**Colour-coding insert for the cap of a cryogenic vial**

**Who and why**
- Biobanks and research labs pack frozen vials upright, so only the cap tops show. They need a colour and a handwritten number there.

**Goals**
- Five colours, sold separately in bags of 500.
- Takes laboratory pen; one clear, flat 5 mm circle for writing.
- Can be turned to any angle to suit the vial's label.
- Seated, adds nothing to the vial's height or width.

**Fits into**
- A blind recess in a closed polypropylene screw cap: bore 10.0 ±0.1 mm, at least 5.5 mm deep.
- Three evenly spaced ribs, 1.2 mm wide, ramp in at 15° to crests on a 9.33 ±0.1 mm circle. The crests start 4 mm below the mouth.
- No standard covers this recess. These are working sizes, not yet measured on caps.

**Handling, at room temperature, for any insert in any cap**
- Goes in by thumb with 40 N at most.
- Resists at least 1 N of pull; stays in an upturned vial after one autoclave cycle.
- Comes out with 25 N at most, cap closed, using a bench tool: tweezers, needle or hooked pick (hook up to 0.9 mm across).

**Environment**
- -196 to +121 °C; wiped with 70% ethanol or dilute bleach.
- Medical-grade material; no sample contact.

**Volume, cost, waste**
- 3,000,000 a year, all colours together.
- Sells at about 6 US cents; factory cost 2 cents at most.
- 0.2 g at most, as it is thrown away with the vial.

**Maker**
- A labware firm with a toolroom, machining, thermoforming, blow and injection moulding, printing and assembly; outside suppliers for rubber, film, labels and metal parts.

## Design

**What the recess dictates**

The cap decides more than anything else here. Its ribs only reach full height 4 mm below the mouth, and I keep the writing face flush with the mouth, where it is easy to read. Whatever grips them therefore has to sit more than 4 mm below the insert's own top face. A flat coloured disc is the cheapest shape I can think of, but a flush disc never touches the ribs.

A solid plug reaches them. At about 9.6 mm across and 5.2 mm long it has 376 mm³ of plastic, or 0.34 g in polypropylene, against a limit of 0.2 g. It also has almost no give, while the fit must absorb the scatter of two mouldings.

So I make a cup, open downward: a flat top to write on and a thin skirt whose open end is the spring. It is 5.2 mm high, which leaves 0.3 mm above the floor of the shallowest recess. The thumb lands on the cap's rim and stops the insert flush, so it needs no flange.

The skirt stays smooth and round. I could slit it into fingers or give it beads, but against three ribs the grip would then depend on how the insert is turned, and the user must be free to turn it.

**A fit that survives both tolerances**

I allow ±0.1 mm on the skirt's diameter, and the cap has the same on its crests. For 0.05 mm of interference with the smallest skirt in the widest cap, the nominal must be 0.05 + 0.2 = 0.25 mm. The skirt is therefore 9.33 + 0.25 = 9.58 mm where the crests begin, 1.2 mm above its rim. The tightest pair has 0.45 mm.

The skirt needs draft to leave its tool. At 0.5° a side it grows by 0.07 mm from there to the top edge, which comes out at 9.65 mm. The largest top edge in the smallest bore still has 0.15 mm of clearance on the diameter, so the stiff top edge stays clear.

The skirt wall is 0.7 mm at its root. Draft inside and out brings it to about 0.63 mm at the ribs. I estimate that it then gives 78 N/mm at each rib when seated. At the nominal fit each rib pushes it in by 0.125 mm, so the three ribs carry 3 × 78 × 0.125 = 29.3 N. With friction of 0.3 and a contact slope of about 3°, pressing in takes 29.3 × tan(16.7° + 3°) = 10.5 N and pulling out takes 29.3 × tan(16.7° - 3°) = 7.1 N.

The extremes set the wall:

- **Tightest pair:** the skirt also rubs the bore between the ribs. I estimate 34 N in and 21 N out. A 0.9 mm wall would be about 0.83 mm at the ribs. Even if stiffness rose only in proportion, the push would be 45 N, over the limit of 40 N.
- **Loosest pair:** the ribs carry 3 × 78 × 0.025 = 5.9 N. The skirt is hardly bent, so I take a contact slope of about 1°, and the hold is 5.9 × tan(16.7° - 1°), about 1.6 N. A 0.4 mm wall, again scaled only in proportion, would hold 0.8 N and miss the 1 N target.

A chamfer 0.3 mm wide and 0.6 mm high leads the rim in. The rim's outside is 8.97 mm across, so even the largest insert enters inside the smallest crest circle of 9.23 mm. A 1 mm radius blends the chamfer into the skirt. At the nominal fit the first 4.25 mm of travel is free, and the ribs act over the last 0.95 mm.

**Getting it out without losing the writing face**

A flush insert offers nothing to grip. A knob or lip would stand above the cap, and the gap round the top edge, about 0.18 mm a side, leaves little room for a needle. I put a small window through the top for a hooked pick, which catches under the top at the window's inner side.

A central window would pull straight, but it ruins the writing area. With a 1 mm hole in the middle, the largest clear circle beside it is about 4.2 mm. I move the window out to between radii of 2.8 and 3.8 mm and make it 1.2 mm wide. That leaves a clear 5.6 mm circle in the centre, and the 1.0 × 1.2 mm opening admits the 0.9 mm hook. The price is an off-centre pull and a strip only 1 mm wide between the window and the edge.

The window also vents the hollow. The gaps between the ribs do so too, but they narrow in a tight fit.

The top is 0.8 mm thick. For 40 N of thumb spread over the hollow, F/(πt²) is 20 MPa. Times 0.75 for a clamped edge or 1.28 for a free one, the stress is 15 to 25 MPa, under polypropylene's yield of roughly 30 MPa. A 0.5 mm top would reach 38 MPa even when clamped. The window raises the stress locally, and 30/25 leaves a margin of only 1.2, so the stress there must be worked out before release and this needs a test.

**Plastic, colour and tool**

I choose medical polypropylene. It matches the cap, so the two shrink alike down to -196 °C, and it bears the autoclave, ethanol and bleach. High-density polyethylene is tougher in the cold but melts near 130 °C, too close to 121 °C for a part that must keep its grip. Polycarbonate, at about 2,300 MPa against 1,400 MPa, would raise the tightest push to about 56 N.

The 2 cent target rules out work after forming. Turning at, say, 20 seconds each would take almost 17,000 machine hours a year. Thermoforming is quick, but stretching a 73 mm² patch of sheet over a cup of about 230 mm² thins 0.8 mm to an average of 0.25 mm, too thin for the spring, and the window and rim would still need cutting.

Injection moulding makes the whole piece in one shot. With 16 cavities and an assumed 15 second cycle, three million take about 780 hours. Colour goes in as masterbatch, so one mould serves all five colours and nothing is printed. The masterbatch must carry no slip agent, which would repel ink.

The tool is a two-plate, straight-pull mould, parted at the top edge, and it asks this of the shape:

- The fixed half forms the writing face. Its matte grain, near VDI 3400 no. 33, lies only on the flat face, inside a smooth border 0.15 mm wide and 0.05 mm deep.
- The moving half holds the bore for the skirt and the core for the hollow. The skirt narrows and the hollow widens toward the rim, both by 0.5°, so there is no undercut.
- The window's sides open toward the hollow at 1°, so a pin on the core can form it and shut off against the fixed half. The pin is 1.0 mm at its thinnest.
- The corner under the top has a 0.35 mm radius.
- The rim keeps a flat land 0.32 mm wide for an ejector sleeve.
- A tunnel gate enters the skirt about 1 mm under the top edge, a quarter turn from the window. Its scar, 0.1 mm high at most, stays off the ribs and the writing face. In the tightest bore there is 0.17 mm on the diameter at that height, so the scar passes, but the insert may sit slightly to one side.

Shrinkage of 1.6% is 0.15 mm on the diameter, more than my tolerance, so parts are gauged after they have settled.

**From press to vial**

Nothing is bought in except pellets, masterbatch and bags, and nothing is joined. The insert is moulded, the gate shears at ejection, samples are checked for size and fit, and 500 go into a bag. The user writes on the top, sets the insert in a closed, dry cap, turns it to suit and presses.

**Check against the brief**

- **No added height or width:** met in size, with 5.2 mm in a 5.5 mm recess and 9.65 mm in a 10 mm bore. A tilted start can wedge the skirt and leave an edge high, which could snag the box lid; if trials show it, the lead-in must be longer.
- **Writing circle of 5 mm:** met, 5.6 mm. Ink on the grain is to be tested.
- **Any angle, five colours, bags of 500:** met.
- **Push of 40 N at most:** to be tested; estimated 34 N for the tightest pair at a friction of 0.3. Friction of about 0.36 would already reach the limit, so it must be measured on real caps; if it is that high, the tolerances must tighten.
- **Hold of 1 N at least:** to be tested; estimated 1.6 N for the loosest pair when fresh. Losing over three eighths of the grip in storage would miss the target, so relaxation must be worked out too.
- **Upturned after autoclaving:** to be tested. I expect a fifth of the grip to remain, 0.3 N against a weight of 0.0012 N.
- **Removal at 25 N at most, cap closed:** to be tested; estimated 21 N for a straight pull, and 25 N at a friction of about 0.35. The tilt from the off-centre hook is still to be worked out. Hard prying can tear the strip beside the window, which must be widened if it does.
- **Temperature and cleaning:** the plastic suits the cleaners and the autoclave. It is brittle in the cold, so fitting and removal stay at room temperature, and a skirt held strained at -196 °C is to be tested.
- **Medical grade:** specified for the polypropylene, but open until a masterbatch is chosen, which must be medical grade too.
- **No sample contact:** met, as the recess is blind.
- **Mass of 0.2 g at most:** met, 0.12 g.
- **Cost of 2 cents at most:** not costed. One shot, one mould for all colours and no printing or assembly serve it, but tool, press time, plastic and packing must be priced.
- **Three million a year:** met on the assumed cycle.

Two weak spots remain. I estimate 1.8% strain in the skirt at the nominal fit and 3.1% at the tightest, while polypropylene springs back from about 1.2%. The skirt takes a slight set, and a refitted insert is looser. This stays open: a small insert moved from a tight cap to the widest one has only 0.05 mm of interference, and losing about 0.02 mm of it would miss the 1 N target, so the set must be worked out, and the fit changed if it takes that much. The fit also rests on unmeasured caps. In a plain bore it would hold only within a few hundredths of a millimetre, so real caps must be measured before steel is cut.

design.py (build123d, millimetres) builds the pieces and their assembly, and ends with product, the parts list, where each made piece names the folder of its shop programs. Its other words: bodies: what moves as one, the first standing still; order: each copy with the way it comes from, and how far; yearly: how many are made in a year; spec: the ratings, loads, sizes and flows of such a product.

FILE: design.py
from math import atan, radians, tan

from build123d import *


DIAMETER = 9.65  # at the top edge, where the mould parts
HEIGHT = 5.2
TOP = 0.8  # the writing face has a matte grain, near VDI 3400 no. 33: a finish of the tool, drawn flat
BEVEL_WIDTH, BEVEL_DROP = 0.15, 0.05  # smooth border round the grain
DRAFT = 0.5  # degrees; the skirt narrows toward its rim
WALL = 0.7  # skirt, at its root: the spring of the fit
LEAD_IN_WIDTH, LEAD_IN_HEIGHT = 0.3, 0.6  # chamfer on the rim, wider than the tightest fit's overlap
LEAD_IN_BLEND = 1  # radius between that chamfer and the skirt, which leaves no crease
CORNER = WALL / 2  # inside, between top and skirt
WINDOW_INNER, WINDOW_OUTER, WINDOW_WIDTH = 2.8, 3.8, 1.2  # vent, and hold for a pick: two radii and a width
WINDOW_DRAFT = 1  # degrees, opening toward the hollow
WINDOW_TURN = 225

# The seat that the smooth skirt needs in the vial's cap: a clear bore with three low, ramped ribs, which flex the
# skirt's open end. The cap is other ware, and its recess is assumed and to no standard
SEAT_BORE, SEAT_DEPTH = 10, 5.5  # clear of the top edge, the gate's mark and the rim at all limits
RIBS, RIB_WIDTH = 3, 1.2  # evenly spaced
RIB_RAMP = 15  # degrees to the axis, from the bore to the crest with no ledge
GRIP = 1.2  # from the seated insert's rim up to where the crests begin
TOLERANCE = 0.1  # each way on the diameter, for the skirt and again for the cap
LEAST_INTERFERENCE = 0.05  # on the diameter, with the smallest skirt in the widest cap

RADIUS = DIAMETER / 2
SHOULDER = HEIGHT - BEVEL_DROP
CEILING = HEIGHT - TOP
SLOPE = tan(radians(DRAFT))
BORE_RADIUS = RADIUS - WALL  # under the top


def skirt_radius(z):
    return RADIUS - (SHOULDER - z) * SLOPE


RIM_INNER, RIM_OUTER = BORE_RADIUS + CEILING * SLOPE, skirt_radius(LEAD_IN_HEIGHT) - LEAD_IN_WIDTH
INTERFERENCE = LEAST_INTERFERENCE + 2 * TOLERANCE  # 0.25, and 0.05 to 0.45 with both mouldings at their limits
CREST_DIAMETER = 2 * skirt_radius(GRIP) - INTERFERENCE  # 9.33, on a skirt of 9.58


def make_insert():
    """A cup, open below, with its window on +x."""
    inside_corner, lead_in_top = (BORE_RADIUS, CEILING), (skirt_radius(LEAD_IN_HEIGHT), LEAD_IN_HEIGHT)
    with BuildPart() as insert:
        with BuildSketch(Plane.XZ) as section:
            Polygon((0, HEIGHT), (0, CEILING), inside_corner, (RIM_INNER, 0), (RIM_OUTER, 0), lead_in_top,
                    (RADIUS, SHOULDER), (RADIUS - BEVEL_WIDTH, HEIGHT), align=None)
            fillet(section.vertices().sort_by_distance(lead_in_top)[0], LEAD_IN_BLEND)
            fillet(section.vertices().sort_by_distance(inside_corner)[0], CORNER)
        revolve(axis=Axis.Z)
        with BuildSketch(Plane.XY.offset(HEIGHT)):
            Circle(WINDOW_OUTER)
            Circle(WINDOW_INNER, mode=Mode.SUBTRACT)
            Rectangle(RADIUS, WINDOW_WIDTH, align=(Align.MIN, Align.CENTER), mode=Mode.INTERSECT)
        extrude(amount=-(TOP + CORNER), taper=-WINDOW_DRAFT, mode=Mode.SUBTRACT)
    return insert.part


if __name__ == "__main__":
    insert = make_insert()
    assembly = Compound(children=[
        Location((0, 0, 0), (0, 0, WINDOW_TURN)) * insert,  # Insert-1
    ])

GRAMS = 0.12
WEIGHT = GRAMS / 100  # newtons, as are the forces below
THUMB = 20  # push against the stop
PUSH_TIGHTEST, PULL_TIGHTEST = 34, 21  # largest skirt in the narrowest cap, where it also rubs the bore between the ribs
# The loosest pair holds with 1.6 N. Autoclaving relaxes PP to about a fifth of its grip: still 250 times the weight.
FRICTION = 0.3  # PP on PP
# The skirt on a rib, stiffer as it goes in (PP of 1400 MPa): height above flush, squeeze, N/mm, slope of the contact
RIDE = [(0.95, 0, 50, RIB_RAMP), (0.6, 0.09, 52, RIB_RAMP), (0.3, INTERFERENCE / 2, 62, 3), (0, INTERFERENCE / 2, 78, 3)]


def rib_force(squeeze, rate, slope):
    """Force along the axis that slides the skirt over all the ribs, up a slope in degrees."""
    return round(RIBS * rate * squeeze * tan(atan(FRICTION) + radians(slope)), 1)


PRESS = [[min(HEIGHT - proud, SHOULDER), rib_force(squeeze, rate, slope)] for proud, squeeze, rate, slope in RIDE]
PULL = [[proud, rib_force(squeeze, rate, -slope)] for proud, squeeze, rate, slope in reversed(RIDE)]
TOP_CENTRE = [0, 0, HEIGHT]
HOOK_POINT = list(Vector(WINDOW_INNER, 0, CEILING).rotate(Axis.Z, WINDOW_TURN))
FIT = (f"friction of the skirt on {RIBS} ribs in the cap's recess, {INTERFERENCE:.2f} tight on the diameter: "
       f"bore {SEAT_BORE} x {SEAT_DEPTH} deep, ribs {RIB_WIDTH} wide, ramped at {RIB_RAMP} degrees to crests on "
       f"{CREST_DIAMETER:.2f} +/-{TOLERANCE} from {HEIGHT - GRIP:.1f} below the mouth")

product = {
    "name": "Colour-coding insert for a cryovial cap",
    "yearly": 3000000,  # an estimate, for all colours from one mould
    "pieces": {"Insert": {"folder": "insert", "material": "PP medical", "finish": "#f1f3f4 matte plastic"}},
    "bodies": {"insert": ["Insert-1"]},
    "order": [{"put": ["Insert-1"]}],
    "spec": {
        "size": [DIAMETER, DIAMETER, HEIGHT],
        "grams": GRAMS,
        "mates": [],  # the skirt mates with the cap's recess, which follows no standard
        "wetted": [],  # the recess is blind, so the sample never reaches the insert
        "meets": ["water", "ethanol", "bleach", "autoclave"],
        "range_c": [-196, 121],  # the vial's rating; the insert is fitted and pulled at room temperature
        "loads": [{"on": "Insert-1", "newtons": PUSH_TIGHTEST, "way": [0, 0, -1], "at": TOP_CENTRE},
                  {"on": "Insert-1", "newtons": PULL_TIGHTEST, "way": [0, 0, 1], "at": HOOK_POINT}],
        "acts": [
            {"act": "lift", "mate": "bench", "from": 0, "to": 20, "grip": "Insert-1", "at": [0, 0, HEIGHT / 2],
             "by": ["weight"], "curve": [[0, WEIGHT], [20, WEIGHT]], "source": "worked"},
            {"act": "press flush into the cap", "mate": "cryovial cap", "from": 0, "to": HEIGHT,
             "grip": "Insert-1", "at": TOP_CENTRE, "hold": "vial, in a rack", "by": [FIT, "thumb landing on the cap's rim"],
             "curve": [[0, 0], *PRESS, [HEIGHT, THUMB]], "source": "worked"},
            {"act": "pull out with a hooked pick in the window", "mate": "cryovial cap", "from": 0, "to": HEIGHT,
             "grip": "Insert-1", "at": HOOK_POINT, "hold": "closed vial, by its cap", "by": [FIT],
             "curve": [*PULL, [HEIGHT, 0]], "source": "worked"},
        ],
    },
}
